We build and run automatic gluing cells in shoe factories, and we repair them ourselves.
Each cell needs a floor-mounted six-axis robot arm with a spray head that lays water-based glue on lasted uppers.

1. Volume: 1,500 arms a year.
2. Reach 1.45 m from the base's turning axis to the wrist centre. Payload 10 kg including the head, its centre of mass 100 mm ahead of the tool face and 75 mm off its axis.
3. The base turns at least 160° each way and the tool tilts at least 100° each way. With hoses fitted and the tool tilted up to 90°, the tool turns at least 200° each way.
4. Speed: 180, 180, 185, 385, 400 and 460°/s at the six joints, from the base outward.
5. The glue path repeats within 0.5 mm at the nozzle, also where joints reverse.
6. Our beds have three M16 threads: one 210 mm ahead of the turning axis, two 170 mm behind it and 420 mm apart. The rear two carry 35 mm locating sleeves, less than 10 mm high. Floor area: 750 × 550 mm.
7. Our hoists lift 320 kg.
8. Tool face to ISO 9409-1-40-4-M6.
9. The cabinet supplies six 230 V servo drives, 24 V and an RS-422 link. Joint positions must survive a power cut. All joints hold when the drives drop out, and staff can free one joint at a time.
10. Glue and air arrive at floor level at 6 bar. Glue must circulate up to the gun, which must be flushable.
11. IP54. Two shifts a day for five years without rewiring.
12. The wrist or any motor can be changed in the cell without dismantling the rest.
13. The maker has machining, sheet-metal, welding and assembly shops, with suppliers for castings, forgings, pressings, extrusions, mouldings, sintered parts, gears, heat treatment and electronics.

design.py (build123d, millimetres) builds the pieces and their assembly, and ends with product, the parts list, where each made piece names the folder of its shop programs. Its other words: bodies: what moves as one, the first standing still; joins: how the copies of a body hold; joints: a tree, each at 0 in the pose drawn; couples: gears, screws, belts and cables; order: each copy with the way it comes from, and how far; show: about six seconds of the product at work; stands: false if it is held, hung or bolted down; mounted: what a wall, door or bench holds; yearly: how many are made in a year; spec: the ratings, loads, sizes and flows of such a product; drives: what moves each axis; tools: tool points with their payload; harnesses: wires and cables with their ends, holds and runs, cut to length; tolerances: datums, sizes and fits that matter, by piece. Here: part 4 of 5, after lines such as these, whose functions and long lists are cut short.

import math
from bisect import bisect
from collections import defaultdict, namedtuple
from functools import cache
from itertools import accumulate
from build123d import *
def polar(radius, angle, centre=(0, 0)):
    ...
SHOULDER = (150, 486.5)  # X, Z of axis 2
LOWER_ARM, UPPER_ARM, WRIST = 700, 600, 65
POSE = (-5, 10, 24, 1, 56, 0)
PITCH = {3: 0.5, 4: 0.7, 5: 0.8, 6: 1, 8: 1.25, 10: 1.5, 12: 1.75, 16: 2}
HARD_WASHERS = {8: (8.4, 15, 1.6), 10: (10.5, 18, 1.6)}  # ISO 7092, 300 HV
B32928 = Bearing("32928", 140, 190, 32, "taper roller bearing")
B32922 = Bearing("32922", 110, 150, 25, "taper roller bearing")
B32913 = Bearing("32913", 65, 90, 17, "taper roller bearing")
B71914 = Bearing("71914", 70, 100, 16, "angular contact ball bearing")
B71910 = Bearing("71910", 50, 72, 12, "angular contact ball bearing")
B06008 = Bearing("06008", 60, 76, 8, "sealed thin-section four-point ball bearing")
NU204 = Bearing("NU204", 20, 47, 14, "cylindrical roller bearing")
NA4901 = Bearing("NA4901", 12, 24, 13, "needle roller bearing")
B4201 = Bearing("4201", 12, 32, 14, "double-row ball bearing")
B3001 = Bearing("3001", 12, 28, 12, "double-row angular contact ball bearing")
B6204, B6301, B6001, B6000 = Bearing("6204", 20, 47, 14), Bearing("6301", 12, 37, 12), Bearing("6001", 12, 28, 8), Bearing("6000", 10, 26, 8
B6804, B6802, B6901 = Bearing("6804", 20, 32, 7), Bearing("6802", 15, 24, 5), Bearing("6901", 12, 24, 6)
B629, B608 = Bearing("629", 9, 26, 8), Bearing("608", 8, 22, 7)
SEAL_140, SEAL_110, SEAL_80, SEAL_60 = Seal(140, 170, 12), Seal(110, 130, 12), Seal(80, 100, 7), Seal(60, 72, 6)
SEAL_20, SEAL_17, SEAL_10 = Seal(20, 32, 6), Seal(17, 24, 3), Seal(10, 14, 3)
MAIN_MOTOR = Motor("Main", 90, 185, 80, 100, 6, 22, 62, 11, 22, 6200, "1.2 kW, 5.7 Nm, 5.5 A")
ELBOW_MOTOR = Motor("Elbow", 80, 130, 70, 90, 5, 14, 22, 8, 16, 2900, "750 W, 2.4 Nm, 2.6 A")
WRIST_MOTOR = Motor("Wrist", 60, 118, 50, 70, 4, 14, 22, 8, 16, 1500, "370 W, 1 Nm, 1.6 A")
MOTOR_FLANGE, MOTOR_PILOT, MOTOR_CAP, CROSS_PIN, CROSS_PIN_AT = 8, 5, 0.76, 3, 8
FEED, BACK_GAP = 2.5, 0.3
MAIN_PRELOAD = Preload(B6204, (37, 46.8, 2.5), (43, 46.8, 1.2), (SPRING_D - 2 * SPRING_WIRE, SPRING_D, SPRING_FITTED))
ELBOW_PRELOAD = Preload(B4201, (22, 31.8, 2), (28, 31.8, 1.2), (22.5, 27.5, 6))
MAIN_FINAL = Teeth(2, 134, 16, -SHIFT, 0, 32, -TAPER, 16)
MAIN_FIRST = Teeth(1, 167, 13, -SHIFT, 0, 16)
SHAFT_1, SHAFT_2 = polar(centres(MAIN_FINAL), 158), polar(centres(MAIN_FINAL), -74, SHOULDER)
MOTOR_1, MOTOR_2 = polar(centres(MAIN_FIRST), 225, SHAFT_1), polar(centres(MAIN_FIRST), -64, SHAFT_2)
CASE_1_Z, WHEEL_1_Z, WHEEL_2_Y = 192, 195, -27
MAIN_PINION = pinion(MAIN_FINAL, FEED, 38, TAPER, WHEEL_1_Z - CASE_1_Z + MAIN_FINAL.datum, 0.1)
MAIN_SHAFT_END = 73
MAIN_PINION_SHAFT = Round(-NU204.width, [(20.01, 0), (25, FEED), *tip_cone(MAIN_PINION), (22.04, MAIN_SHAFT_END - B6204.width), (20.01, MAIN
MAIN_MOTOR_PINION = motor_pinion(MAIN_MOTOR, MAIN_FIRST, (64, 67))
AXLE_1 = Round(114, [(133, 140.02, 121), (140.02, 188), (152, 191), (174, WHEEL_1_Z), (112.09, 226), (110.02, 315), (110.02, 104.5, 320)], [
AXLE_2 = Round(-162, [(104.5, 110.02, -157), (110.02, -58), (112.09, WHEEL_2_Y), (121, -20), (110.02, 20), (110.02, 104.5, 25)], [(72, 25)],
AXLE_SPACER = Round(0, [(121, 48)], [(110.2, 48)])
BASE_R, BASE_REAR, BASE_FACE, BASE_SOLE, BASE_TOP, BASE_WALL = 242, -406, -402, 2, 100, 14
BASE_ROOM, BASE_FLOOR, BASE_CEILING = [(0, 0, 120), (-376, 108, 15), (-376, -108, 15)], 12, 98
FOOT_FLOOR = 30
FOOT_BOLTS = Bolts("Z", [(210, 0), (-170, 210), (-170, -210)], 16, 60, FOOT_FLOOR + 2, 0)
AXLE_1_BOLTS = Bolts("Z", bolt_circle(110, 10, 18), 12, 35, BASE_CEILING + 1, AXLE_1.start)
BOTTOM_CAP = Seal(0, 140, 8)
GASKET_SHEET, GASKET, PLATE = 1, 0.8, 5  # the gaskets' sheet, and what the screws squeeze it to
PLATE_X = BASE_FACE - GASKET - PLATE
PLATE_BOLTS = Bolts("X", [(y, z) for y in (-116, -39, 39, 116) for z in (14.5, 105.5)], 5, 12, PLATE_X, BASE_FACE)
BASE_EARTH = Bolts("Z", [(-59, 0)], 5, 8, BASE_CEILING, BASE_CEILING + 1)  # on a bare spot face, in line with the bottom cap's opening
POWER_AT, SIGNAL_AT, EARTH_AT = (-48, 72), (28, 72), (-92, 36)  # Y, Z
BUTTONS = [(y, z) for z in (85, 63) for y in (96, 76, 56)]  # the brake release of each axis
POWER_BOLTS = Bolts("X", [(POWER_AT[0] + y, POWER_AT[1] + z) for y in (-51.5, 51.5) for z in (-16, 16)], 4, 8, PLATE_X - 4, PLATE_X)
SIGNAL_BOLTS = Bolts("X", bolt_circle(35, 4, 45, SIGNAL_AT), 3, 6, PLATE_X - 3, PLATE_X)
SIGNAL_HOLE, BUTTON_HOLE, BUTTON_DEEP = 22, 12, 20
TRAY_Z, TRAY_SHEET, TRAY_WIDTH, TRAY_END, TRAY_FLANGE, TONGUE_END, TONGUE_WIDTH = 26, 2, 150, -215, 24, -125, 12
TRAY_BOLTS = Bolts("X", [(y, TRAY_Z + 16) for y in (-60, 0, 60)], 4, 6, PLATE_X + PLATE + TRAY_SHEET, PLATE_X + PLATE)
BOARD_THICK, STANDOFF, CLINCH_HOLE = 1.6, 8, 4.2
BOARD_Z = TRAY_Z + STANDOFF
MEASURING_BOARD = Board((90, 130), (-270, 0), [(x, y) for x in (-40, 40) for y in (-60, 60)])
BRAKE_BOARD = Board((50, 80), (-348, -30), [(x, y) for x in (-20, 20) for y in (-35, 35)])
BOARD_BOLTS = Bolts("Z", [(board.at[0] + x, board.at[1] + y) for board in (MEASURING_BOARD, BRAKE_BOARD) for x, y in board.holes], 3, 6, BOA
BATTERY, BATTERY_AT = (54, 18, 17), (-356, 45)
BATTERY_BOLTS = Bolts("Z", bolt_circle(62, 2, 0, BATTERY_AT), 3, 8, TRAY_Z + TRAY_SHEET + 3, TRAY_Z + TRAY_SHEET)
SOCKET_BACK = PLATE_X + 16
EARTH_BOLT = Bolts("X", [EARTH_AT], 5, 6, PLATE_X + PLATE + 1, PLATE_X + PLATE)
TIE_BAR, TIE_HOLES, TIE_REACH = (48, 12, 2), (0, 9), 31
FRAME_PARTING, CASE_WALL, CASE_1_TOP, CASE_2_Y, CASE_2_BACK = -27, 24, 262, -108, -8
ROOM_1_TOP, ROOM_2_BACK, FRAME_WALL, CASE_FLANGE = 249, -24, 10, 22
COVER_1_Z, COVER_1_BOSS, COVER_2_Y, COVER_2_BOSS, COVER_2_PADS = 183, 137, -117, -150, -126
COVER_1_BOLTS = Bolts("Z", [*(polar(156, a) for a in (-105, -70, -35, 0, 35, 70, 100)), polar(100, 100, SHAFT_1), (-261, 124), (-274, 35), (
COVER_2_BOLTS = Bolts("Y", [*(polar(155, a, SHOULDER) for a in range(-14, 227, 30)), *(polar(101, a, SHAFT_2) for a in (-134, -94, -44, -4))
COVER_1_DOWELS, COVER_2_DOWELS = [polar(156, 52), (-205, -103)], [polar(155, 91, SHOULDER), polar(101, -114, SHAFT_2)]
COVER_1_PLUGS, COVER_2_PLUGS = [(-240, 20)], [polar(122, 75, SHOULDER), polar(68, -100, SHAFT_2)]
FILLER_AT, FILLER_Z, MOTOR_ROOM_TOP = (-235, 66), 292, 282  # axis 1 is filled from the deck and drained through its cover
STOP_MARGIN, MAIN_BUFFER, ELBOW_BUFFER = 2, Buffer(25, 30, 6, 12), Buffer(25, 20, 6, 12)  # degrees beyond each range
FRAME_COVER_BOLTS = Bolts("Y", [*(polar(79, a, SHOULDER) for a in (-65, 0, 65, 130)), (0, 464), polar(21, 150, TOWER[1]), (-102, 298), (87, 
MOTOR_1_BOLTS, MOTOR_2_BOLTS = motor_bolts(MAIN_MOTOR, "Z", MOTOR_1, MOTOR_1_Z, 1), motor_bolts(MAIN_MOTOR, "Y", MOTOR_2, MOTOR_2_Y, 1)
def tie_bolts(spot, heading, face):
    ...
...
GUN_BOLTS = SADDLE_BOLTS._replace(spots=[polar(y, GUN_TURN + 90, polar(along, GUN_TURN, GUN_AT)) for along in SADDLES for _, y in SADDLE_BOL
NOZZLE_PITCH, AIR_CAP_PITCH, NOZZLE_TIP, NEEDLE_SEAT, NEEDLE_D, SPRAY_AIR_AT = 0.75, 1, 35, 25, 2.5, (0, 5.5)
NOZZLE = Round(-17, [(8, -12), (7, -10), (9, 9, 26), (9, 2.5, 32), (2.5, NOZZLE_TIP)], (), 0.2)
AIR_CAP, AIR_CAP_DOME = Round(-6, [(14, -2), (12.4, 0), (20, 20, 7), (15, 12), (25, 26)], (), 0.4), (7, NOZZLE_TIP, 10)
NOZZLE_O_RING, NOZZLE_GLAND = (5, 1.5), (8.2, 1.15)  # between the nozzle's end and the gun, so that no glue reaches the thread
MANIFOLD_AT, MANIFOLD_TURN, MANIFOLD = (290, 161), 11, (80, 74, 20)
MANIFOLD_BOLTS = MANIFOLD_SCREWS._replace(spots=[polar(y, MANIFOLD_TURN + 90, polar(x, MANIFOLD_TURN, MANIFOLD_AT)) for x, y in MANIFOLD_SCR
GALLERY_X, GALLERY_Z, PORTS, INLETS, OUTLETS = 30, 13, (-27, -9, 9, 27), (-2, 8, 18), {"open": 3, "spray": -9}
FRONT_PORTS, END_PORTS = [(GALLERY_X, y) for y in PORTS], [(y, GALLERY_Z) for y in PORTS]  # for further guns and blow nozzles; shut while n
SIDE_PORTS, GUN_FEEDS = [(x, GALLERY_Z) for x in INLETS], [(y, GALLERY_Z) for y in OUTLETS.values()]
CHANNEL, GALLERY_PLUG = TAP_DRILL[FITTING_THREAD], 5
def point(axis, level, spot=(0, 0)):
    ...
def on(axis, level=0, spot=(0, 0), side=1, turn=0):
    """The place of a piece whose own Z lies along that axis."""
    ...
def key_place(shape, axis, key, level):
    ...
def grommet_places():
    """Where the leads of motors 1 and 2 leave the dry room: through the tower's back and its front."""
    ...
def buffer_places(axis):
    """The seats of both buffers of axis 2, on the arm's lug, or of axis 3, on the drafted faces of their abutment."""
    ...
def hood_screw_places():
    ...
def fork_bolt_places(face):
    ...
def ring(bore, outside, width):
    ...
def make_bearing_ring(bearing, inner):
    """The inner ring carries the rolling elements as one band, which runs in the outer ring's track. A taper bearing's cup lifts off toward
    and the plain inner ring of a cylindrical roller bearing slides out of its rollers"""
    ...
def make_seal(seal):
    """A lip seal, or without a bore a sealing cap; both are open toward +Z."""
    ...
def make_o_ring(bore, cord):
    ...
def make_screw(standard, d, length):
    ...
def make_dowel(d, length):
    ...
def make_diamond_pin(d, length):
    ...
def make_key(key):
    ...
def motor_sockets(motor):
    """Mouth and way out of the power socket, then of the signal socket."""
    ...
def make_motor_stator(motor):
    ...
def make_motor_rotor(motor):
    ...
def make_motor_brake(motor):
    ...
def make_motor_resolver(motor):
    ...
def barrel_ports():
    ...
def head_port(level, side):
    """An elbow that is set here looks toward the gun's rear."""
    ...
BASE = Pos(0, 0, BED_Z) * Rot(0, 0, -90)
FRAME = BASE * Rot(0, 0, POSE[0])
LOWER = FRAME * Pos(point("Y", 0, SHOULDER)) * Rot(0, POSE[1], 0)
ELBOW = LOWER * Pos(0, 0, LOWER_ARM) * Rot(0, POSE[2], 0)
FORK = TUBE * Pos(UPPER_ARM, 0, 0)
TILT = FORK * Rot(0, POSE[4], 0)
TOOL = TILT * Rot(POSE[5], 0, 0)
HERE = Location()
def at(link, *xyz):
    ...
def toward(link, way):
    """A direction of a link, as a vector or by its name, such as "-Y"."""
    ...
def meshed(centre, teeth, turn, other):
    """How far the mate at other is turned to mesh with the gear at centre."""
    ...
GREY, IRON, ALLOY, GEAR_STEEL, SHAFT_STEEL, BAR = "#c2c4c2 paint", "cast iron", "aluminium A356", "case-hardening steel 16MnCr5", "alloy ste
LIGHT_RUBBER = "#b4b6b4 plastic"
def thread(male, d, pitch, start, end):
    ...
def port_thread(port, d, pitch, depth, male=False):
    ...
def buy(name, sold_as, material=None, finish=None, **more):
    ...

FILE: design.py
buy("Elbow damper", "polyurethane stop buffer 25 x 20, 92 Shore A, on a steel plate with M6 stud", "TPU", "black rubber", grams=20, threads=thread(True, ELBOW_BUFFER.screw, PITCH[ELBOW_BUFFER.screw], 0, -ELBOW_BUFFER.stud))
buy("Grommet", "push-in cable sealing bush for a 22 hole", "rubber NBR", LIGHT_RUBBER)
buy("Conduit guard", "rubber buffer block 55 x 44 x 18 with steel insert", "rubber NBR", "black rubber", grams=70)
buy("Foot washer", "ISO7089 M16", finish="blackened steel")
buy("Wave spring", "crest-to-crest wave spring for a 28 bore and a 22 shaft, free length 18, 100 N at 6", "spring steel", "steel", grams=7)
buy("Roll wave spring", "crest-to-crest wave spring for a 28 bore and a 22 shaft, free length 18, 38 N at 6", "spring steel", "steel", grams=5)
buy("Main thrust washer", "hardened support washer DIN 988 SS 37 x 47 x 2.5", "steel", "steel")
buy("Elbow thrust washer", "hardened support washer DIN 988 SS 22 x 32 x 2", "steel", "steel")
buy("Main stop shim", "peelable shim ring 43 x 47 x 2, peeled to 1.2", "steel", "steel")
buy("Elbow stop shim", "peelable shim ring 28 x 32 x 2, peeled to 1.2", "steel", "steel")
buy("Roll shim", "peelable shim ring 50 x 56 x 1", "steel", "steel")
buy("Spindle spacer", "spacer ring 12 x 15.5 x 3", "steel", "steel")
buy("Small wave spring", "bearing preload wave spring 25.5 x 20.5, free length 5", "spring steel", "steel", grams=2)
buy("Main shim", "peelable shim ring 110 x 121 x 1", "steel", "steel")
buy("Elbow shim", "peelable shim ring 65 x 72 x 1", "steel", "steel")
buy("Tilt shim", "peelable shim ring 60 x 65 x 1", "steel", "steel")
buy("Bevel shim", "peelable shim ring 22 x 28 x 1", "steel", "steel")
buy("Wrist shim", "peelable shim ring 12 x 15.5 x 1", "steel", "steel")
buy("Retaining washer", "large washer ISO 7093, 4.3 x 12 x 1", "steel", "zinc steel")
buy("Clinch nut", "self-clinching nut M3 for 2 mm sheet", "steel", "zinc steel", threads=thread(False, 3, PITCH[3], -1.5, 1.5))
buy("Foam tape", "self-adhesive closed-cell EPDM foam tape 6 x 3", "foam", LIGHT_RUBBER)
buy("Locknut", "self-locking bearing nut M45x1.5, size KM 9", "steel", "steel", threads=thread(False, LOCKNUT[0], LOCKNUT[3], 0, LOCKNUT[2]))
buy("Spindle nut", "ISO4032 M10")
buy("Set screw", f"ISO4026 M5x{GALLERY_PLUG}")
buy("Power socket", "heavy-duty panel socket size 16 B, 40 poles + PE, 250 V 10 A, with flange gasket", "aluminium", "grey paint", grams=220)
buy("Signal socket", "M23 panel socket, 12 poles, with flange gasket", "brass", "nickel", grams=55)
buy("Brake button", "guarded push button 12 mm, 48 V 2 A, one make contact, IP65", "stainless steel", "stainless steel", grams=9, threads=thread(True, BUTTON_HOLE, 1, 0, -12))
buy("Button nut", "panel nut M12x1", "brass", "nickel", threads=thread(False, BUTTON_HOLE, 1, 0, 3))
buy("Release label", "engraved self-adhesive ABS label 56 x 28 x 0.8, yellow: ARM CAN FALL. HANG IT FROM A HOIST BEFORE YOU PRESS", "ABS", "#f0c020 plastic")
buy("Battery", "primary lithium backup battery 3.6 V 2.6 Ah in screw-down case, with PTC fuse, blocking diode and leads", "ABS", "black plastic", grams=30)
buy("Holder foot", "conduit support 42 mm with snap cap", "PA6", "black plastic")
buy("Holder cap", "conduit support 42 mm with snap cap", "PA6", "black plastic")
buy("Clamp half", "pipe clamp half DIN 3015-1 group 5, 42 mm", "PP", "#1f5a44 plastic")
SPRAY_GUN = "automatic spray gun with extended needle, 21 mm barrel, glue return and flushing port, 6 bar"
buy("Glue gun", SPRAY_GUN, "aluminium", "black paint", grams=150, threads=[port_thread(port, *UNION_THREAD, UNION_STUD + 1) for port in barrel_ports()])
buy("Gun head", SPRAY_GUN, "stainless steel", "stainless steel", grams=85,
    threads=[*thread(False, AIR_CAP.outside[0][0], AIR_CAP_PITCH, GUN_HEAD_END, GUN_HEAD_END + AIR_CAP.start - 2),
             *thread(False, NOZZLE.outside[0][0], NOZZLE_PITCH, GUN_HEAD_END + NOZZLE.outside[1][1], GUN_HEAD_END + NOZZLE.start - NOZZLE_GLAND[1]),
             *(port_thread(head_port(level, 1), FITTING_THREAD, PITCH[FITTING_THREAD], FITTING_STUD + 1) for level in AIR_PORTS.values()),
             port_thread(head_port(FLUSH_PORT, -1), *UNION_THREAD, UNION_STUD + 0.6)])
for piece, kind, grams in (("Push-in fitting", "self-sealing push-in fitting", 3), ("Slim fitting", "slim self-sealing push-in fitting", 3),
                           ("Elbow fitting", "push-in swivel elbow", 3), ("Long elbow fitting", "extended push-in swivel elbow", 4)):
    buy(piece, f"{kind} M5 for 4 mm hose", "acetal (POM)", "white plastic", grams=grams, threads=thread(True, FITTING_THREAD, PITCH[FITTING_THREAD], 0, -FITTING_STUD))
for piece, kind, hose, grams in (("Glue union", "straight", 8, 17), ("Return union", "straight", 6, 14), ("Elbow union", "swivel elbow", 6, 24)):
    buy(piece, f"{kind} compression union M8x1 for {hose} mm hose, with sealing ring", "stainless steel", "stainless steel", grams=grams, threads=thread(True, *UNION_THREAD, 0, -UNION_STUD))
buy("Cable tie", "cable tie 140 x 3.6, natural nylon", "PA6", "white plastic", flexible=True)

# ================================================================ Assembly, step by step
# Screws and nuts, but for the earth screws, go in with locking compound; liquid flange sealant closes the joint faces of the oil rooms
# The gears run in oil, and the upper bearings of axis 1 and the drive shafts' bearings in the tube are packed with grease; neither is drawn
PLACES, STANDARD, JOINS = defaultdict(list), {}, []
BODIES = defaultdict(list, base=[])


class Bench:
    """One assembly and its steps. Places and ways are given in the coordinates of its link; a way is the side that a piece comes from."""

    def __init__(self, name, link):
        self.name, self.link, self.steps = name, link, []

    def copy(self, piece, body, place, press=()):
        PLACES[piece].append(self.link * place)
        name = f"{piece}-{len(PLACES[piece])}"
        BODIES[body].append(name)
        JOINS.extend([name, other, "press"] for other in ([press] if isinstance(press, str) else press))
        return name

    def step(self, names, way=None, travel=150):
        self.steps.append({"put": names, **({"from": toward(self.link, way), "travel": travel} if way else {})})
        return names[0]

    def put(self, piece, body, places=HERE, way=None, travel=150, press=()):
        return self.step([self.copy(piece, body, place, press) for place in (places if isinstance(places, list) else [places])], way, travel)

    def lead(self, name, *moves):
        """A copy that comes in by several moves: (way, travel), from its place outward."""
        self.steps.append({"put": [name], "path": [[travel * v for v in toward(self.link, way)] for way, travel in moves]})

    def mount(self, group, way=None, travel=250):
        self.steps.append({"group": group.name, "steps": group.steps})
        self.step(["@" + group.name], way, travel)

    def standard(self, name, sold_as, shape, *more, **words):
        STANDARD[name] = shape
        return buy(name, sold_as, *more, **words)

    def screw(self, standard, d, length, finish="zinc steel"):
        name = f"{'Cap' if standard == 'ISO4762' else 'Button'} screw M{d}x{length}"
        return self.standard(name, f"{standard} M{d}x{length}", lambda: make_screw(standard, d, length), finish=finish)

    def screws(self, bolts, body, place=HERE, finish="zinc steel", clear=15):
        side = 1 if bolts.seat > bolts.face else -1
        places = [place * on(bolts.axis, bolts.seat, spot, side) for spot in bolts.spots]
        return self.put(self.screw(bolts.standard, bolts.d, bolts.length, finish), body, places, toward(place, point(bolts.axis, side)), bolts.length + clear)

    def bearing(self, bearing, place, way, shaft=None, housing=None, travel=150):
        """Shaft and housing: the body and the copy that carry each ring. A bearing that comes apart may go in ring by ring."""
        sold_as, rings = f"{bearing.kind} {bearing.name}, {bearing.bore} x {bearing.outside} x {bearing.width}" if bearing.kind else f"BEARING {bearing.name}", []
        for side, (body, seat) in ((side, carrier) for side, carrier in (("inner", shaft), ("outer", housing)) if carrier):
            piece = self.standard(f"Bearing {bearing.name} {side} ring", sold_as, lambda side=side: make_bearing_ring(bearing, side == "inner"), "bearing steel 100Cr6", "steel")
            rings.append(self.copy(piece, body, place, seat))
        self.step(rings, way, travel)

    def seal(self, seal, body, place, way, housing, finish="black rubber"):
        size = "x".join(str(v) for v in seal if v)
        name, sold_as = (f"Lip seal {size}", f"radial shaft seal {size} FKM") if seal.bore else (f"Sealing cap {size}", f"rubber-coated sealing cap VK {size}")
        self.put(self.standard(name, sold_as, lambda: make_seal(seal), "rubber FKM", finish), body, place, way, press=housing)

    def o_ring(self, bore, cord, body, place, way, material="rubber NBR"):
        self.put(self.standard(f"O-ring {bore}x{cord}", f"ORING {bore}x{cord}", lambda: make_o_ring(bore, cord), material, "black rubber"), body, place, way)

    def key(self, shape, axis, body, place, shaft, which=0, along=None):
        """along: the way to a keyseat that lies in a bore."""
        key, level = shape.keys[which]
        size, seat = "x".join(str(v) for v in key[:3]), place * key_place(shape, axis, key, level)
        name = self.copy(self.standard(f"Key {size}", f"parallel key DIN 6885 {'B' if key.corner else 'A'} {size}", lambda: make_key(key), "steel C45", "steel"), body, seat, shaft)
        self.lead(name, (toward(seat, "+Z"), key.height), (along, 40)) if along else self.step([name], toward(seat, "+Z"), 12)

    def dowels(self, d, length, body, places, way, seat):
        self.put(self.standard(f"Dowel {d}x{length}", f"ISO2338 {d}x{length}", lambda: make_dowel(d, length)), body, places, way, 40, seat)

    def pin_pair(self, d, length, body, axis, level, spots, seat):
        """A round dowel and a diamond pin, whose lands stand across the line between the two; the cover comes from the low end of the axis."""
        (u0, v0), (u1, v1) = spots
        way, line = "-" + axis, math.degrees(math.atan2(v1 - v0, u1 - u0))
        self.dowels(d, length, body, on(axis, level, spots[0]), way, seat)
        pin = self.standard(f"Diamond pin {d}x{length}", f"diamond locating pin {d} m6 x {length}, hardened", lambda: make_diamond_pin(d, length), "steel", "steel")
        self.put(pin, body, on(axis, level, spots[1], 1, line), way, 40, seat)

    def buffers(self, piece, body, axis):
        for wall in buffer_places(axis):
            self.put(piece, body, wall.location, wall.z_dir, 20)

    def hub_screws(self, bolts):
        sizes = HARD_WASHERS[bolts.d]
        washer = self.standard(f"Hard washer M{bolts.d}", f"hardened washer ISO 7092 M{bolts.d}, 300 HV", lambda: ring(*sizes), "steel C45", "blackened steel")
        self.put(washer, "lower arm", [on("Y", bolts.seat, spot) for spot in bolts.spots], "-Y", 80)
        return self.screws(bolts, "lower arm", finish="blackened steel")

    def spring_pin(self, d, length, body, place, way, seat):
        self.put(self.standard(f"Spring pin {d}x{length}", f"spring pin ISO 8752 {d}x{length}", lambda: ring(0.6 * d, d, length), "spring steel", "blackened steel"), body, place, way, 60, seat)

    def motor(self, number, motor, piece, shape, body, bolts, spot, side, turn, spin):
        """A motor with its pinion, built aside and screwed on; turn: where its sockets look; spin: where the pinion stands."""
        group, case, shaft = Bench(f"motor {number}", self.link), on(bolts.axis, bolts.face, spot, side, turn), on(bolts.axis, bolts.face, spot, side, spin)
        sold_as, parts = f"AC servo motor {motor.flange} mm, 230 V, {motor.rating}, with shaft seal, resolver, thermistor and 24 V brake", {}
        for part, share, make in (("stator", 0.66, make_motor_stator), ("rotor", 0.19, make_motor_rotor), ("brake", 0.12, make_motor_brake), ("resolver", 0.03, make_motor_resolver)):
            finish = {"stator": GREY if motor is MAIN_MOTOR else "black paint", "resolver": "copper"}.get(part, "steel")
            name = self.standard(f"{motor.name} motor {part}", sold_as, lambda make=make: make(motor), "steel", finish, grams=round(share * motor.grams))
            parts[part] = group.copy(name, *((f"rotor {number}", shaft) if part == "rotor" else (body, case)))
        group.step(list(parts.values()))
        group.o_ring(motor.pilot - 4, 2, body, case * Pos(0, 0, MOTOR_PILOT / 2), toward(case, "+Z"))
        gear = group.put(piece, f"rotor {number}", shaft, toward(case, "+Z"))
        JOINS.append([gear, parts["rotor"], "glue"])  # retaining compound
        group.spring_pin(CROSS_PIN, motor.shaft - 2, f"rotor {number}", shaft * on("X", 1 - motor.shaft / 2, (0, shape.start + CROSS_PIN_AT)), toward(shaft, "+X"), parts["rotor"])
        self.mount(group, toward(case, "-Z"), 100)
        self.screws(bolts, body)
        MOTORS[number] = (motor, self.link * case, parts["stator"], parts["rotor"], gear)

    def geared(self, name, body, shaft, shape, axis, place, wheel, wheel_place, way):
        """A shaft with its key and shrunk-on wheel, built aside."""
        group = Bench(name, self.link)
        group.shaft = group.put(shaft, body, place)
        group.key(shape, axis, body, place, group.shaft)
        group.wheel = group.put(wheel, body, wheel_place, way, press=group.shaft)
        GEARED[name] = group
        return group

    def tie_bar(self, tie, body):
        spot, heading, face = tie
        name = self.put("Tie bar", body, on("Y", face, spot, 1, heading), "+Y", 100)
        self.screws(tie_bolts(*tie), body)
        return name


MOTORS, GEARED = {}, {}


def preload_places(preload, back):
    """Of the stop shim, the spring and the washer, behind a floating bearing's rear face."""
    return back * Pos(0, 0, preload.washer[2] + BACK_GAP), back * Pos(0, 0, preload.washer[2]), back


def main_pinion_shaft(unit, number, place, housing):
    body = f"shaft {number}"
    group = unit.geared(body, body, "Main pinion shaft", MAIN_PINION_SHAFT, "Z", place, "Main first wheel", place * Pos(0, 0, MAIN_PINION.end), toward(place, "+Z"))
    group.bearing(B6204, place * Pos(0, 0, MAIN_SHAFT_END - B6204.width), toward(place, "+Z"), (body, group.shaft), ("frame", housing))
    group.bearing(NU204, place * Pos(0, 0, -NU204.width), toward(place, "-Z"), (body, group.shaft))
    return group

def gear_unit():
    """The frame with the trains and motors of axes 1 and 2."""
    unit, frame = Bench("gear unit", FRAME), ("frame", "Frame-1")
    unit.put("Frame", "frame")

    fixed, turn = Rot(0, 0, -POSE[0]), meshed((0, 0), MAIN_FINAL, -POSE[0], SHAFT_1)
    place, lid = on("Z", CASE_1_Z, SHAFT_1, 1, turn), ("frame", "Turntable gear cover-1")
    upper, lower = on("Z", 276), on("Z", 156 + B32928.width, side=-1)
    unit.seal(SEAL_110, "frame", on("Z", 315, side=-1), "-Z", "Frame-1")
    unit.bearing(B32922, upper, "-Z", housing=frame)
    for piece, seat in zip(("Main stop shim", "Preload spring", "Main thrust washer"), preload_places(MAIN_PRELOAD, place * Pos(0, 0, MAIN_SHAFT_END))):
        unit.put(piece, "frame", seat, "-Z")
    shaft = main_pinion_shaft(unit, 1, place, ())
    axle = unit.geared("axle 1", "base", "Base axle", AXLE_1, "Z", fixed, "Main final wheel", fixed * on("Z", WHEEL_1_Z), "+Z")
    axle.put("Axle spacer", "base", on("Z", WHEEL_1_Z + MAIN_FINAL.end), "+Z")
    axle.put("Main shim", "base", on("Z", WHEEL_1_Z + MAIN_FINAL.end + AXLE_SPACER.outside[0][1]), "+Z")
    axle.bearing(B32922, upper, "+Z", ("base", axle.shaft))
    axle.bearing(B32928, lower, "-Z", ("base", axle.shaft))
    train = Bench("turntable train", FRAME)  # the first wheel lies between the final wheel and the bearing, so both shafts go in together, in mesh
    train.mount(axle)
    train.mount(shaft, (*SHAFT_1, 0))
    unit.mount(train, "-Z")
    unit.pin_pair(8, 20, "frame", "Z", CASE_1_Z - 8.5, COVER_1_DOWELS, "Frame-1")
    cover = Bench("turntable cover", FRAME)
    cover.seal(SEAL_140, "frame", on("Z", 141), "+Z", cover.put("Turntable gear cover", "frame"))
    cover.bearing(B32928, lower, "+Z", housing=lid)
    cover.bearing(NU204, place * Pos(0, 0, -NU204.width), "+Z", housing=lid)
    unit.mount(cover, "-Z")
    unit.screws(COVER_1_BOLTS, "frame")
    unit.put("Oil plug", "frame", [on("Z", COVER_1_Z + 1, spot, -1) for spot in COVER_1_PLUGS], "-Z", 30)
    unit.put("Oil plug", "frame", on("Z", FILLER_Z, FILLER_AT), "+Z", 30)
    unit.put("V-ring", "base", on("Z", COVER_1_BOSS - 10.5), "-Z", press=axle.shaft)
    unit.motor(1, MAIN_MOTOR, "Main motor pinion", MAIN_MOTOR_PINION, "frame", MOTOR_1_BOLTS, MOTOR_1, -1, 90, meshed(SHAFT_1, MAIN_FIRST, turn, MOTOR_1))

    arm, turn = Pos(point("Y", 0, SHOULDER)) * Rot(0, POSE[1], 0), meshed(SHOULDER, MAIN_FINAL, -POSE[1], SHAFT_2)
    place, lid = on("Y", ROOM_2_BACK, SHAFT_2, -1, turn), ("frame", "Shoulder gear cover-1")
    shaft = main_pinion_shaft(unit, 2, place, ())
    unit.seal(SEAL_110, "frame", on("Y", 19, SHOULDER, -1), "-Y", "Frame-1")
    inner, outer = on("Y", -20, SHOULDER), on("Y", CASE_2_Y, SHOULDER, -1)
    unit.bearing(B32922, inner, "-Y", housing=frame)
    unit.bearing(NU204, place * Pos(0, 0, -NU204.width), "-Y", housing=frame)
    axle = unit.geared("axle 2", "lower arm", "Shoulder axle", AXLE_2, "Y", arm, "Main final wheel", arm * on("Y", WHEEL_2_Y, side=-1), "-Y")
    axle.put("Axle spacer", "lower arm", arm * on("Y", WHEEL_2_Y - MAIN_FINAL.end, side=-1), "-Y")
    axle.put("Main shim", "lower arm", arm * on("Y", CASE_2_Y), "-Y")
    for seat, way in ((inner, "+Y"), (outer, "-Y")):
        axle.bearing(B32922, seat, way, ("lower arm", axle.shaft))
    unit.mount(axle, "-Y")
    unit.mount(shaft, "-Y")
    shim, spring, washer = preload_places(MAIN_PRELOAD, place * Pos(0, 0, MAIN_SHAFT_END))
    unit.put("Main thrust washer", "frame", washer, "-Y")
    unit.put("Preload spring", "frame", spring, "-Y")
    unit.pin_pair(8, 20, "frame", "Y", CASE_2_Y - 8.5, COVER_2_DOWELS, "Frame-1")
    cover = Bench("shoulder cover", FRAME)
    cover.seal(SEAL_110, "frame", on("Y", -147, SHOULDER), "+Y", cover.put("Shoulder gear cover", "frame"))
    cover.bearing(B32922, outer, "+Y", housing=lid)
    cover.put("Main stop shim", "frame", shim, "+Y")
    unit.mount(cover, "-Y")
    unit.screws(COVER_2_BOLTS, "frame")
    unit.put("Oil plug", "frame", [on("Y", COVER_2_Y + 1, spot, -1) for spot in COVER_2_PLUGS], "-Y", 30)
    unit.dowels(HUB_DOWEL, 16, "lower arm", arm * on("Y", AXLE_2.start - 8, AXLE_2_DOWEL), "-Y", axle.shaft)
    unit.put("Shoulder liner", "lower arm", arm * on("Y"), "+Y", 320, axle.shaft)
    unit.motor(2, MAIN_MOTOR, "Main motor pinion", MAIN_MOTOR_PINION, "frame", MOTOR_2_BOLTS, MOTOR_2, -1, 90, meshed(SHAFT_2, MAIN_FIRST, turn, MOTOR_2))

    for wall in grommet_places():
        unit.put("Grommet", "frame", wall.location, wall.z_dir, 20, "Frame-1")
    unit.tie_bar(FRAME_TIE, "frame")
    return unit


def electrics():
    """The connector plate with its tray, boards and battery."""
    unit, tray = Bench("electrics", BASE), Bench("tray", BASE)
    tray.put("Board tray", "base")
    tray.put(tray.standard("Standoff", "STANDOFF M3x8", lambda: ring(3, CLINCH_HOLE, STANDOFF)), "base", [on("Z", TRAY_Z, spot) for spot in BOARD_BOLTS.spots], "-Z", 20, "Board tray-1")
    tray.put("Clinch nut", "base", [on("Z", TRAY_Z, spot) for spot in BATTERY_BOLTS.spots], "-Z", 20, "Board tray-1")
    unit.put("Connector plate", "base")
    unit.put("Brake button", "base", [on("X", PLATE_X, spot, -1) for spot in BUTTONS], "-X")
    unit.put("Button nut", "base", [on("X", PLATE_X + PLATE, spot) for spot in BUTTONS], "+X")
    JOINS.append([unit.put("Release label", "base", HERE, "-X"), "Connector plate-1", "glue"])  # self-adhesive
    for piece, bolts in (("Power socket", POWER_BOLTS), ("Signal socket", SIGNAL_BOLTS)):
        unit.put(piece, "base", HERE, "-X")
        unit.screws(bolts, "base")
    unit.screws(EARTH_BOLT, "base")
    unit.mount(tray, "+X")
    unit.screws(TRAY_BOLTS, "base")
    unit.put("Plate gasket", "base", HERE, "+X", 320)
    for piece, board in (("Measurement board", MEASURING_BOARD), ("Brake board", BRAKE_BOARD)):
        unit.put(piece, "base", on("Z", BOARD_Z, board.at), "+Z")
    unit.screws(BOARD_BOLTS, "base")
    unit.put("Battery", "base", on("Z", TRAY_Z + TRAY_SHEET, BATTERY_AT), "+Z", 25)
    unit.screws(BATTERY_BOLTS, "base")
    return unit


def elbow_pinion_shaft(unit, number, piece, shape, place, wheel):
    body = f"shaft {number}"
    group = unit.geared(body, body, piece, shape, "Z", place, wheel, place, toward(place, "-Z"))
    group.bearing(B4201, place * Pos(0, 0, -B4201.width), toward(place, "-Z"), (body, group.shaft), ("elbow", ()))
    return group


IDLER_TURN = 8 * 360 / MITRE.count  # the teeth of both drive shafts then stand in line, so that the wrist slides on over them
BEVEL_RATIO = CROWN.count / BEVEL_PINION.count
PINION_TURNS = {-1: 180 + 180 / BEVEL_PINION.count + (-POSE[4] - 180) * BEVEL_RATIO, 1: 180 / BEVEL_PINION.count - (IDLER_TURN - POSE[4] - 180) * BEVEL_RATIO}
SHAFT_TURNS = {side: meshed((side * OFFSET, 0), SPUR, turn, (0, 0)) + POSE[3] for side, turn in PINION_TURNS.items()}
SHAFT_4_TURN = meshed((0, 0), FINAL_4, POSE[3], SHAFT_4)


def forearm():
    """The nose with the tube, its gears and the two drive shafts of the wrist."""
    unit, roll, nose, tube = Bench("forearm unit", ELBOW), Rot(POSE[3], 0, 0), ("elbow", "Forearm nose-1"), ("forearm", "Forearm tube-1")
    outer, inner = Rot(SHAFT_TURNS[-1], 0, 0), Rot(SHAFT_TURNS[1], 0, 0)
    unit.put("Forearm nose", "elbow")
    unit.bearing(B71914, on("X", 220), "+X", tube, nose)
    unit.seal(SEAL_80, "elbow", on("X", SNOUT_END - 1, side=-1), "+X", nose[1])
    sleeved = Bench("tube", ELBOW)
    sleeved.put("Seal sleeve", "forearm", roll * on("X"), "-X", press=sleeved.put("Forearm tube", "forearm", roll))
    unit.mount(sleeved, "+X")
    unit.put("Roll shim", "forearm", on("X", FOREARM.outside[3][1], side=-1), "-X")
    unit.bearing(B71910, on("X", 186), "-X", tube, nose)
    place = on("X", SHAFT_4_X, SHAFT_4, 1, SHAFT_4_TURN)
    shaft = elbow_pinion_shaft(unit, 4, "Roll pinion shaft", ROLL_PINION_SHAFT, place, "Roll first wheel")
    unit.bearing(NA4901, on("X", SHAFT_4_X + NEEDLES_4, SHAFT_4), "-X", ("shaft 4", shaft.shaft), nose)
    unit.bearing(B608, on("X", NOSE_ROOM, MOTOR_4), "-X", ("rotor 4", "Long motor pinion-1"), nose)
    unit.key(FOREARM, "X", "forearm", roll, tube[1])
    unit.put("Roll final wheel", "forearm", roll * on("X"), "-X")
    unit.put("Locknut", "forearm", on("X", FOREARM.start), "-X")
    unit.mount(shaft, "-X")
    hollow = unit.put("Outer drive shaft", "outer shaft", outer * on("X"), "+X", 400)
    for shoulder, side, way in ((OUTER_SHAFT.outside[1][1], -1, "-X"), (OUTER_SHAFT.outside[2][1], 1, "+X")):  # the seals keep the tube dry
        unit.bearing(B6804, on("X", shoulder, side=side), way, ("outer shaft", hollow), tube)
        unit.seal(SEAL_20, "forearm", on("X", shoulder + side * (B6804.width + 0.5), side=side), way, tube[1])
    for which, (gear, way) in enumerate((("Tilt first wheel", "-X"), ("Outer spur gear", "+X"))):
        unit.key(OUTER_SHAFT, "Z", "outer shaft", outer * on("X"), hollow, which)
        unit.put(gear, "outer shaft", outer * on("X"), way, press=hollow)
    rod = unit.put("Inner drive shaft", "inner shaft", inner * on("X"), "+X", 450)
    unit.seal(SEAL_10, "outer shaft", on("X", OUTER_SHAFT.start + SEAL_10.width, side=-1), "-X", hollow)  # parts the elbow's oil from the wrist's
    for which, (gear, level, way) in enumerate((("Flange first wheel", 0, "-X"), ("Wrist spur gear", 498, "+X"))):
        unit.key(INNER_SHAFT, "Z", "inner shaft", inner * on("X"), rod, which)
        unit.put(gear, "inner shaft", inner * on("X", level), way, press=rod)
    unit.bearing(B629, on("X", INNER_SHAFT.start), "-X", ("inner shaft", rod), ("elbow", "Elbow housing-1"))
    unit.bearing(B6000, on("X", 527), "+X", ("inner shaft", rod), ("forearm", "Wrist fork-1"))
    unit.dowels(6, 16, "forearm", [roll * on("X", TUBE_END - 8, spot) for spot in FORK_DOWELS], "+X", tube[1])
    unit.put("Oil plug", "elbow", on("X", NOSE_FACE - 1, NOSE_PLUG), "+X", 30)
    return unit


def wrist():
    """The exchange unit of axes 5 and 6."""
    flange, spindle, tilt = Bench("flange spindle", TILT), ("flange", "Tool flange-1"), ("tilt", "Tilting body-1")
    flange.put("Tool flange", "flange")
    flange.seal(SEAL_17, "tilt", on("X", TILT_END - 0.5, side=-1), "-X", tilt[1])
    for k in (1, 0):
        flange.bearing(B6802, on("X", TILT_SEATS[0].steps[0][1] + k * B6802.width), "-X", spindle, tilt)
    flange.put("Wrist shim", "flange", on("X", MITRE_FACE), "-X")
    flange.key(SPINDLE, "X", "flange", HERE, spindle[1])
    body = Bench("tilting body", TILT)  # it is filled where it stands in the fork, as the mitre gear is wider than the slot
    body.lead(body.copy("Mitre gear", "flange", on("X"), spindle[1]), ("+X", 12), ("+Y", 90))
    body.mount(flange, "+X")
    body.put("Wrist shim", "flange", on("X", MITRE_BACK, side=-1), "-X")
    body.put("Spindle spacer", "flange", on("X", SPINDLE_SEAT), "-X")
    body.bearing(B6901, on("X", SPINDLE_SEAT, side=-1), "-X", spindle, tilt)
    body.put("Wrist shim", "flange", on("X", SPINDLE_SEAT - B6901.width, side=-1), "-X")
    body.put("Spindle nut", "flange", on("X", SPINDLE_SEAT - B6901.width - WRIST_SHIM[2], side=-1), "-X")
    body.seal(TILT_CAP, "tilt", on("X", 0.5 - TILT_END), "-X", tilt[1], GREY)
    body.put("Oil plug", "tilt", on("Z", TILT_TOP - 2), "+Z", 30)

    left, spin, idler = Bench("idler", TILT), Rot(0, -IDLER_TURN, 0), ("idler", "Idler shaft-1")
    left.put("Idler trunnion", "tilt")
    left.o_ring(*TILT_O_RING, "tilt", on("Y", TRUNNION_FACE + TILT_GROOVE[2] / 2), "-Y")
    left.spring_pin(4, 12, "tilt", on("Y", TRUNNION_FACE - 6, TILT_DOWEL), "-Y", "Idler trunnion-1")
    left.put("Tilt shim", "tilt", on("Y", TRUNNION_SHOULDER, side=-1), "-Y")
    left.bearing(B6301, on("Y", IDLER_BEARINGS[0]), "+Y", idler, ("tilt", "Idler trunnion-1"))
    left.put("Wrist shim", "idler", on("Y", IDLER_BEARINGS[0] + B6301.width), "+Y")
    left.put("Idler shaft", "idler", spin, "+Y")
    left.put("Wrist shim", "idler", on("Y", -MITRE_BACK), "-Y")
    left.key(IDLER, "Y", "idler", spin, idler[1], along="-Y")
    left.put("Mitre gear", "idler", spin * on("Y", side=-1), "-Y", press=idler[1])
    left.put("Crown wheel", "idler", spin * on("Y", OFFSET, side=-1), "+Y")
    left.spring_pin(4, 12, "idler", spin * on("Y", IDLER.outside[0][1], IDLER_DOWEL), "+Y", idler[1])
    left.screws(IDLER_BOLTS, "idler", spin)
    left.put("Wrist shim", "idler", on("Y", IDLER_BEARINGS[1], side=-1), "+Y")
    left.bearing(B6001, on("Y", IDLER_BEARINGS[1]), "+Y", idler, ("forearm", "Wrist cover-1"))

    unit, fork, lean = Bench("wrist", FORK), ("forearm", "Wrist fork-1"), Rot(0, POSE[4], 0)
    unit.put("Wrist fork", "forearm")
    for side, way, trunnion in ((1, "+Y", "Idler trunnion-1"), (-1, "-Y", "Drive trunnion-1")):
        unit.seal(SEAL_60, "forearm", on("Y", side * TILT_SEAL_Y, side=side), way, fork[1])
        unit.bearing(B06008, on("Y", side * TILT_BEARING_Y, side=side), way, ("tilt", trunnion), fork)
    for side, number in ((-1, 5), (1, 6)):
        name, place = f"bevel {number}", on("X", 0, (side * OFFSET, 0), 1, PINION_TURNS[side])
        group = Bench(name, FORK)
        shaft = group.put("Bevel pinion", name, place)
        group.put("Wrist shim", name, place * Pos(0, 0, BEVEL_SEAT), "-X")
        group.bearing(B3001, place * Pos(0, 0, BEVEL_SEAT - B3001.width), "-X", (name, shaft), fork)
        group.put("Bevel spacer", "forearm", place * Pos(0, 0, SPUR_FLOOR + B6001.width + BEVEL_SHIM[2]), "-X")
        group.put("Bevel shim", "forearm", place * Pos(0, 0, SPUR_FLOOR + B6001.width), "-X")
        group.bearing(B6001, place * Pos(0, 0, SPUR_FLOOR), "-X", (name, shaft), fork)
        group.key(BEVEL_SHAFT, "Z", name, place, shaft)
        unit.mount(group, "-X")
    unit.put("Retaining washer", "forearm", [on("X", RETAINER_BOLTS.seat, spot) for spot in RETAINER_BOLTS.spots], "-X", 40)
    unit.screws(RETAINER_BOLTS, "forearm")
    unit.put("Wrist spur gear", "bevel 5", on("X", BEVEL_SHAFT.start, (-OFFSET, 0), 1, PINION_TURNS[-1]), "-X", press="Bevel pinion-1")
    unit.put("Wrist spur gear", "bevel 6", on("X", SPUR_FLOOR, (OFFSET, 0), -1, PINION_TURNS[1]), "-X", press="Bevel pinion-2")
    unit.put("Tilting body", "tilt", lean, "+X")
    unit.put("Tilt shim", "tilt", on("Y", -TRUNNION_SHOULDER), "-Y")
    right = Bench("drive trunnion", TILT)
    right.put("Drive trunnion", "tilt")
    right.o_ring(*TILT_O_RING, "tilt", on("Y", -TRUNNION_FACE - TILT_GROOVE[2] / 2), "+Y")
    unit.mount(right, "-Y")
    unit.steps += body.steps
    unit.mount(left, "+Y")
    unit.put("Crown wheel", "tilt", lean * on("Y", -OFFSET), "-Y")
    unit.spring_pin(4, 45, "tilt", lean * on("Y", TILT_BOLTS.seat - 0.5, TILT_DOWEL), "-Y", "Drive trunnion-1")
    unit.screws(TILT_BOLTS, "tilt", lean)
    unit.screws(CROWN_BOLTS, "tilt", lean)
    for place, way in ((HERE, "+Y"), (Rot(180, 0, 0), "-Y")):
        unit.put("Wrist cover", "forearm", place, way)
    return unit


def upper_arm():
    """The elbow housing with the train of axis 3, the forearm, the wrist and four motors."""
    unit, housing, lid = Bench("upper arm", ELBOW), ("elbow", "Elbow housing-1"), ("elbow", "Elbow gear cover-1")
    arm, turn = Rot(0, -POSE[2], 0), meshed((0, 0), FINAL_3, POSE[2], SHAFT_3)
    unit.put("Elbow housing", "elbow")
    for piece, seat in zip(("Elbow stop shim", "Wave spring", "Elbow thrust washer"), preload_places(ELBOW_PRELOAD, on("Y", SHAFT_3_Y + B4201.width, SHAFT_3))):
        unit.put(piece, "elbow", seat, "-Y")
    shaft = elbow_pinion_shaft(unit, 3, "Elbow pinion shaft", ELBOW_PINION_SHAFT, on("Y", SHAFT_3_Y, SHAFT_3, -1, turn), "Elbow first wheel")
    unit.mount(shaft, "-Y")
    unit.pin_pair(6, 16, "elbow", "Y", CASE_3_Y - 8, COVER_3_DOWELS, housing[1])
    cover, axle = Bench("elbow gear cover", ELBOW), ("lower arm", "Elbow axle-1")
    cover.put("Elbow gear cover", "elbow")
    cover.bearing(NA4901, on("Y", SHAFT_3_Y - NEEDLES_3, SHAFT_3, -1), "+Y", ("shaft 3", shaft.shaft), lid)
    cover.bearing(B32913, on("Y", OUTER_CUP - B32913.width), "-Y", axle, lid)
    cover.put("Elbow axle", "lower arm", arm, "-Y")
    cover.seal(SEAL_80, "elbow", on("Y", COVER_3_BOSS + 1), "-Y", lid[1])
    cover.dowels(HUB_DOWEL, 16, "lower arm", arm * on("Y", AXLE_3.start - 8, AXLE_3_DOWEL), "-Y", axle[1])
    cover.key(AXLE_3, "Y", "lower arm", arm, axle[1])
    cover.put("Elbow final wheel", "lower arm", arm * on("Y"), "+Y", press=axle[1])
    cover.put("Elbow spacer", "lower arm", arm * on("Y"), "+Y")
    unit.mount(cover, "-Y")
    unit.screws(COVER_3_BOLTS, "elbow")
    unit.put("Elbow shim", "lower arm", on("Y", INNER_CUP, side=-1), "+Y")
    unit.bearing(B32913, on("Y", INNER_CUP + B32913.width, side=-1), "+Y", axle, housing)
    unit.seal(SEAL_80, "elbow", on("Y", AXLE_3_BOSS - 0.5, side=-1), "+Y", housing[1])
    unit.put("Clamp ring", "lower arm", arm, "+Y")
    unit.screws(CLAMP_RING_BOLTS, "lower arm", arm)
    unit.put("Oil plug", "elbow", [on("Y", COVER_3_Y + 1, spot, -1) for spot in COVER_3_PLUGS], "-Y", 30)
    unit.buffers("Elbow damper", "elbow", 3)

    for piece, seat in zip(("Elbow stop shim", "Roll wave spring", "Elbow thrust washer"), preload_places(ELBOW_PRELOAD, on("X", SHAFT_4_X - B4201.width, SHAFT_4, -1))):
        unit.put(piece, "elbow", seat, "+X")
    unit.put("Small wave spring", "elbow", on("X", INNER_SHAFT.start, side=-1), "+X")  # takes up the lengths of housing, nose, tube and fork
    unit.dowels(6, 16, "elbow", [on("X", NOSE_X - 8, spot) for spot in NOSE_DOWELS], "+X", housing[1])
    unit.mount(forearm(), "+X")
    unit.screws(NOSE_BOLTS, "elbow")
    unit.mount(wrist(), "+X")
    for place in fork_bolt_places(TUBE_END):
        unit.screws(FORK_BOLT, "forearm", Rot(POSE[3], 0, 0) * place)
    drives = ((4, "Long motor pinion", LONG_PINION, MOTOR_4, meshed(SHAFT_4, FIRST_4, SHAFT_4_TURN, MOTOR_4)),
              (5, "Middle motor pinion", MIDDLE_PINION, MOTOR_5, meshed((0, 0), FIRST_5, SHAFT_TURNS[-1], MOTOR_5)),
              (6, "Short motor pinion", SHORT_PINION, MOTOR_6, meshed((0, 0), FIRST_6, SHAFT_TURNS[1], MOTOR_6)))
    for (number, piece, shape, spot, spin), bolts in zip(drives, WRIST_MOTOR_BOLTS):
        unit.motor(number, WRIST_MOTOR, piece, shape, "elbow", bolts, spot, 1, 0, spin)
    unit.motor(3, ELBOW_MOTOR, "Elbow motor pinion", ELBOW_MOTOR_PINION, "elbow", MOTOR_3_BOLTS, MOTOR_3, -1, 0, meshed(SHAFT_3, FIRST_3, turn, MOTOR_3))
    unit.tie_bar(ELBOW_TIE, "elbow")
    return unit


GUN_PLACE = Plane((*GUN_AT, BRACKET_TOP + GUN_RISE), polar(1, GUN_TURN + 90), polar(-1, GUN_TURN)).location
CLAMP_PLACE = on("Z", BRACKET_TOP + CLAMP[2], CLAMP_AT, 1, CLAMP_TURN)
MANIFOLD_PLACE = on("Z", 0, MANIFOLD_AT, 1, MANIFOLD_TURN)
HOLDER_PLACE = on("Z", HOLDER_Z + HOLDER_RISE, HOLDER_AT, 1, HOLDER_TURN)


GUN_FRONT = GUN_PLACE * Pos(0, 0, GUN_HEAD_END)


def glue_head():
    head = Bench("glue head", TOOL)
    head.put("Tool bracket", "flange")
    saddles = [on("Z", BRACKET_TOP, polar(along, GUN_TURN, GUN_AT), 1, GUN_TURN) for along in SADDLES]
    posts = [head.put("Gun saddle", "flange", saddle, "+Z") for saddle in saddles]
    head.screws(GUN_BOLTS, "flange")
    barrel = head.step([head.copy(piece, "flange", GUN_PLACE) for piece in ("Glue gun", "Gun head")], "+Z")
    for k, x in ((0, STRAP_AT[0]), *((1, x) for x in STRAP_AT)):
        strap = head.copy("Cable tie", "flange", saddles[k] * Pos(x, 0, 0))
        head.steps.append({"put": [strap], "in_place": "tied"})
        JOINS.extend([strap, held, "tie"] for held in (barrel, posts[k]))
    head.o_ring(*NOZZLE_O_RING, "flange", GUN_FRONT * Pos(0, 0, NOZZLE.start - NOZZLE_GLAND[1] / 2), toward(GUN_PLACE, "+Z"), "rubber FKM")
    head.put("Nozzle", "flange", GUN_FRONT, toward(GUN_PLACE, "+Z"))
    head.put("Air cap", "flange", GUN_FRONT, toward(GUN_PLACE, "+Z"))
    for piece, port in (*zip(("Return union", "Glue union", "Elbow union"), barrel_ports()), ("Elbow union", head_port(FLUSH_PORT, -1)),
                        *zip(("Elbow fitting", "Long elbow fitting"), (head_port(level, 1) for level in AIR_PORTS.values()))):
        head.put(piece, "flange", GUN_PLACE * port, toward(GUN_PLACE * port, "+Z"), 15)
    head.put("Air manifold", "flange", MANIFOLD_PLACE, "-Z")
    head.screws(MANIFOLD_BOLTS, "flange")
    for piece, axis, level, spots, side in (("Push-in fitting", "Z", BRACKET_Z, FRONT_PORTS, 1), ("Push-in fitting", "X", MANIFOLD[0] / 2, END_PORTS, 1),
                                            ("Slim fitting", "Y", MANIFOLD[1] / 2, SIDE_PORTS, 1), ("Slim fitting", "X", -MANIFOLD[0] / 2, GUN_FEEDS, -1),
                                            *(("Set screw", "Y", side * MANIFOLD[1] / 2, [(GALLERY_X, GALLERY_Z)], side) for side in (1, -1))):
        head.put(piece, "flange", [MANIFOLD_PLACE * on(axis, level, spot, side) for spot in spots], toward(MANIFOLD_PLACE, point(axis, side)), 20)
    for place in (CLAMP_PLACE * Rot(180, 0, 0), CLAMP_PLACE):
        head.put("Clamp half", "flange", place, "+Z")
    head.screws(CLAMP_BOLTS, "flange")
    return head

def robot():
    line = Bench("robot", BASE)
    line.put("Base", "base")
    line.mount(gear_unit(), "+Z")
    line.screws(AXLE_1_BOLTS, "base", finish="blackened steel")
    line.put("Base liner", "base", HERE, "-Z", 330, "Base-1")

    line.link = LOWER
    line.put("Lower arm", "lower arm", HERE, "-Y")
    line.buffers("Damper", "lower arm", 2)
    line.hub_screws(AXLE_2_BOLTS)
    line.tie_bar(ARM_TIE, "lower arm")
    line.put("Conduit guard", "lower arm", HERE, "+X", 40)
    line.screws(GUARD_BOLTS, "lower arm")
    line.mount(upper_arm(), "+Y")
    line.hub_screws(ELBOW_BOLTS)
    line.wired_after = line.put("Elbow liner", "lower arm", on("Y", 0, (0, LOWER_ARM)), "-Y", 200, "Lower arm-1")
    line.arm_earth = line.screws(ARM_EARTH, "lower arm")
    line.link = BASE
    line.base_earth = line.screws(BASE_EARTH, "base", clear=BASE_CEILING)
    line.mount(electrics(), "-X", 290)
    line.screws(PLATE_BOLTS, "base")

    line.link = LOWER
    for (centre, _, face, _), bolts in zip(ARM_HUBS, HUB_BOLTS):
        line.put("Hub cover", "lower arm", on("Y", face, centre, -1), "-Y", 40)
        line.screws(bolts, "lower arm")
    line.seal(ARM_CAP, "lower arm", on("Y", ARM_CAP_Y + ARM_CAP.width, ARM_CAP_AT, -1), "+Y", "Lower arm-1", GREY)
    line.link = ELBOW
    JOINS.extend([line.put(foam, "elbow", HERE, "+Y", 200), "Elbow housing-1", "glue"] for foam in ("Elbow gasket", "Foam tape"))  # self-adhesive
    line.put("Elbow cover", "elbow", HERE, "+Y", 200)
    for wall in hood_screw_places():
        line.put(line.screw("ISO7380", HOOD_SCREW, 10), "elbow", wall.location, wall.z_dir, 25)
    line.put("Holder foot", "elbow", HOLDER_PLACE, "+Z", 60)
    line.screws(HOLDER_BOLTS, "elbow")
    line.put("Holder cap", "elbow", HOLDER_PLACE, "+Z", 60)
    line.link = FRAME
    line.put("Frame gasket", "frame", HERE, "+Y")
    line.put("Frame cover", "frame", HERE, "+Y")
    line.screws(FRAME_COVER_BOLTS, "frame")
    line.link = BASE
    line.seal(BOTTOM_CAP, "base", on("Z", BASE_SOLE + 1), "-Z", "Base-1")
    line.put("Foot washer", "base", [on("Z", FOOT_FLOOR - 1, spot) for spot in FOOT_BOLTS.spots], "+Z", 80)
    line.screws(FOOT_BOLTS, "base", finish="blackened steel", clear=BASE_TOP)

    line.link = TOOL
    line.dowels(6, 16, "flange", on("X", WRIST - 6, FLANGE_DOWEL), "+X", "Tool flange-1")
    line.put("Tool adapter", "flange", HERE, "+X", 40)
    line.put("Tool block", "flange", HERE, "+X", 40)
    line.screws(FLANGE_BOLTS, "flange")
    line.mount(glue_head(), "+Z")
    line.screws(BRACKET_BOLTS, "flange")
    return line


LINE = robot()


def copies(name, piece):
    return [place * piece for place in PLACES[name]]


def standard_copies(name):
    return copies(name, STANDARD[name]())


# ================================================================ Wiring
# Every rail comes from the controller's cabinet. Its two-channel stop chain opens the drives' contactors and drops BRAKE_ON.
#   U, V, W, PE of each motor: its own drive, 230 V, 5.5 A at most (16 A peak), by the power socket and the arm harness
#   Thermistors: one loop through all six motors, to the controller's input, by the same way
#   +24V_B and BRAKE_ON, 24 V, 2.3 A: by the power socket to the brake board, which feeds each brake through a pair of the arm harness;
#     each of the six release buttons puts +24V_B on its own brake alone
#   +24V, 0.1 A, and the RS-422 link: by the signal socket to the measurement board, which reaches each resolver through three pairs whose screens are earthed at both ends
#   PE: a wire of its own to the connector plate, to the base, to the lower arm and to each motor, whose bare flange earths the frame or the elbow
#   BAT, 3.6 V: the battery, on which the measurement board goes on reading the resolvers and counting turns while the cabinet is off
LINK_NETS, BRAKE_NETS = ["+24V", "GND", "SDI_P", "SDI_N", "SDO_P", "SDO_N"], ["+24V_B", "BRAKE_ON", "GND"]
COIL_NETS = [f"BRAKE{axis}" for axis in range(1, 7)]
CORE_COLOURS, PHASES = ["white", "brown", "green", "yellow", "grey", "pink", "black"], {"U": "black", "V": "brown", "W": "grey", "PE": "green-yellow"}
MOTOR_LEADS = {MAIN_MOTOR: ("0.75 mm2", 5.5, 0.5), ELBOW_MOTOR: ("0.5 mm2", 2.6, 0.4), WRIST_MOTOR: ("0.5 mm2", 1.6, 0.3)}  # size, amps of motor and brake
TRUNK, ARM_TRUNK, TIE_GAP, POLE_PITCH = 16, 14, 1, 7
HOSE_BORES = {4: 2.5, 6: 4, 8: 5}
TAILS = [(130, 120, 115), (110, 85, 155), (130, 100, 94), (110, 65, 95), (135, 65, 95), (115, 65, 95)]  # by axis: free lengths at the board, the motor and its resolver


def resolver_nets(axis):
    """Three pairs, and the screen's drain wire."""
    return ["EXC_P", "EXC_N", f"SIN{axis}", "REF", f"COS{axis}", "REF", "GND"]


def led(link, *points):
    return [at(link, *xyz) for xyz in points]


def hold(link, xyz, along, **by):
    return {**by, "at": at(link, *xyz), "along": toward(link, along)}


def end(copy, by, link, xyz, out, **more):
    return {"on": copy, "by": by, "at": at(link, *xyz), "out": toward(link, out), **more}


def poles(numbers):
    """The power socket's terminals, numbered down its ten columns of four."""
    pins = {str(n): point("X", SOCKET_BACK, POWER_AT) + Vector(0, 4.5 - (n - 1) // 4, 1.5 - (n - 1) % 4) * POLE_PITCH for n in numbers}
    return end("Power socket-1", "spring", BASE, sum(pins.values(), Vector()) / len(pins), "+X", pins={n: at(BASE, xyz) for n, xyz in pins.items()})


def tied(copy, link, tie, bundle, along):
    spot, heading, face = tie
    return hold(link, point("Y", face + TIE_BAR[2] + bundle / 2 + TIE_GAP, polar(TIE_REACH + 4, heading, spot)), along, tie=copy)


def arm_harness():
    ends = {"power": poles(range(1, 29)), "brakes": {"board": "Brake board-1", "ref": "J3"},
            "earth": end(LINE.arm_earth, "ring M5", LOWER, point("Y", ARM_EARTH.face, ARM_EARTH.spots[0]), "+Z", row=toward(LOWER, "+Y")),
            "base earth": end(LINE.base_earth, "ring M5", BASE, point("Z", BASE_EARTH.face, BASE_EARTH.spots[0]), "-X", row=toward(BASE, "-Z"))}
    wires = [["PE", f"power.{pole}", f"{lug}.1", "0.75 mm2 green-yellow PTFE flex 600 V"] for pole, lug in ((27, "earth"), (28, "base earth"))]
    cables, loop = [], ["power.25"]
    for n, (motor, place, stator, *_) in sorted(MOTORS.items()):
        plugs = ("M17 9", "M17 7") if motor is MAIN_MOTOR else ("Micro-Fit 2x4", "Nano-Fit 2x4")
        for name, plug, socket in zip((f"motor{n}", f"resolver{n}"), plugs, motor_sockets(motor)):
            ends[name] = end(stator, plug, place, *socket, **({"fitted_in_place": True} if motor is MAIN_MOTOR else {"row": toward(place, "+Y")}))
        ends[f"input{n}"] = {"board": "Measurement board-1", "ref": f"J{n + 2}", "keyed": "numbered sleeves and staggered lengths"}
        size, amps, brake = MOTOR_LEADS[motor]
        wires += [[f"{net}{n}", f"power.{4 * n - 4 + pin}", f"motor{n}.{pin}", f"{size} {colour} PTFE flex 600 V", amps * (net != "PE")] for pin, (net, colour) in enumerate(PHASES.items(), 1)]
        wires += [[COIL_NETS[n - 1], f"brakes.{n}", f"motor{n}.5", "AWG22 red PTFE flex 600 V", brake], ["GND", f"brakes.{n + 6}", f"motor{n}.6", "AWG22 blue PTFE flex 600 V", brake]]
        loop += [f"motor{n}.7", f"motor{n}.8"]
        *cores, drain = [[net, str(pin), str(pin), colour, 0.02] for pin, (net, colour) in enumerate(zip(resolver_nets(n), CORE_COLOURS), 1)]
        # At each plug a solder sleeve joins the three screens to one drain lead, which is listed with the first pair
        cables += [{"kind": "2x0.14 screened twisted-pair torsion robot cable", "d": 2.4, "from": f"input{n}", "to": f"resolver{n}", "cores": pair} for pair in (cores[:2] + [drain], cores[2:4], cores[4:])]
    wires += [[f"PTC{k}", a, b, "AWG24 white PTFE flex 600 V", 0.01] for k, (a, b) in enumerate(zip(loop[::2], [*loop[1::2], "power.26"]))]
    back, front = (FRAME * wall.location for wall in grommet_places())
    holds = {"brake branch": hold(BASE, (-295, -48, 84), "+X"), "base branch": hold(BASE, (-200, 0, 62), (1, 0, -0.5)),
             "base tie": hold(BASE, (TONGUE_END - 10, 0, TRAY_Z + TRAY_SHEET + TRUNK / 2 + TIE_GAP), (1, -0.25, 0), tie="Board tray-1"),
             "frame tie": tied("Tie bar-1", FRAME, FRAME_TIE, TRUNK, (0.34, 0.14, 1)), "arm tie": tied("Tie bar-2", LOWER, ARM_TIE, ARM_TRUNK, (0, 0.2, 1)),
             "elbow tie": tied("Tie bar-3", ELBOW, ELBOW_TIE, ARM_TRUNK, (1, 0.2, 0)),
             "branch 1": hold(back, (0, 0, -2.5), "+Z", by="Grommet-1"), "branch 2": hold(front, (0, 0, -2.5), "+Z", by="Grommet-2"),
             "branch 3": hold(ELBOW, (40, 92, 24), "-X"), "branch 4": hold(ELBOW, (70, 92, -100), "-X"),
             "branch 5": hold(ELBOW, (70, 80, 56), "-X"), "branch 6": hold(ELBOW, (70, 84, -52), "-X")}
    runs = [["power", 110, "brake branch", 125, "base branch", 72, "base tie"], ["brakes", 65, "brake branch"], ["arm tie", 55, "earth"],
            ["base tie", 440, *led(BASE, (-95, 10, 30), (-105, 65, 22), (-180, 90, 24), (-210, 72, 62), (-175, 35, 84), (-115, 6, 90)), "base earth"]]
    # Through the joints the fine-stranded wires and thin screened pairs lie loose and greased, so that each twists by itself; they are laid untwisted at the middle of each range.
    # The loops of trunk and earth lead in the base let the tray be drawn right out.
    runs += [
        ["base tie", 730, *led(BASE, (-75, -32, 32), (-5, -62, 28), (48, -50, 28), (62, -4, 32), (34, 22, 42), (6, 12, 70), (0, 0, 130), (0, 0, 300)), "frame tie"],
        ["frame tie", 930, *led(FRAME, (65, 60, 450), (110, 76, 480), (146, 40, 486), (150, -60, 486)), *led(LOWER, (0, -175, 4), (0, -210, 55), (0, -200, 180)), "arm tie"],
        ["arm tie", 700, *led(LOWER, (0, -168, 480), (0, -178, 630), (0, -180, 686)), *led(ELBOW, (0, -140, 0), (0, -25, 0), (2, 32, 3), (34, 60, 3)), "elbow tie"]]
    branches = [("frame tie", 175, led(FRAME, (28, 48, 432), (0, 58, 425))), ("frame tie", 220, led(FRAME, (36, 58, 432), (30, 84, 405), (45, 70, 350))),
                ("elbow tie", 180, led(ELBOW, (124, 76, 20), (100, 100, 42))), ("elbow tie", 170, led(ELBOW, (132, 85, -48))),
                ("elbow tie", 125, led(ELBOW, (120, 78, 30))), ("elbow tie", 115, led(ELBOW, (118, 80, -24)))]
    for n, ((tie, length, points), (board, power, signal)) in enumerate(zip(branches, TAILS), 1):
        runs += [[f"input{n}", board, "base branch"], {"via": [tie, length, *points, f"branch {n}"], "cover": "ties"},
                 {"via": [f"branch {n}", power, f"motor{n}"], **({"cover": "grey sleeve"} if tie == "frame tie" else {})}, [f"branch {n}", signal, f"resolver{n}"]]
    return {"name": "Arm", "after": LINE.wired_after, "ends": ends, "holds": holds, "runs": runs, "wires": wires, "cables": cables}
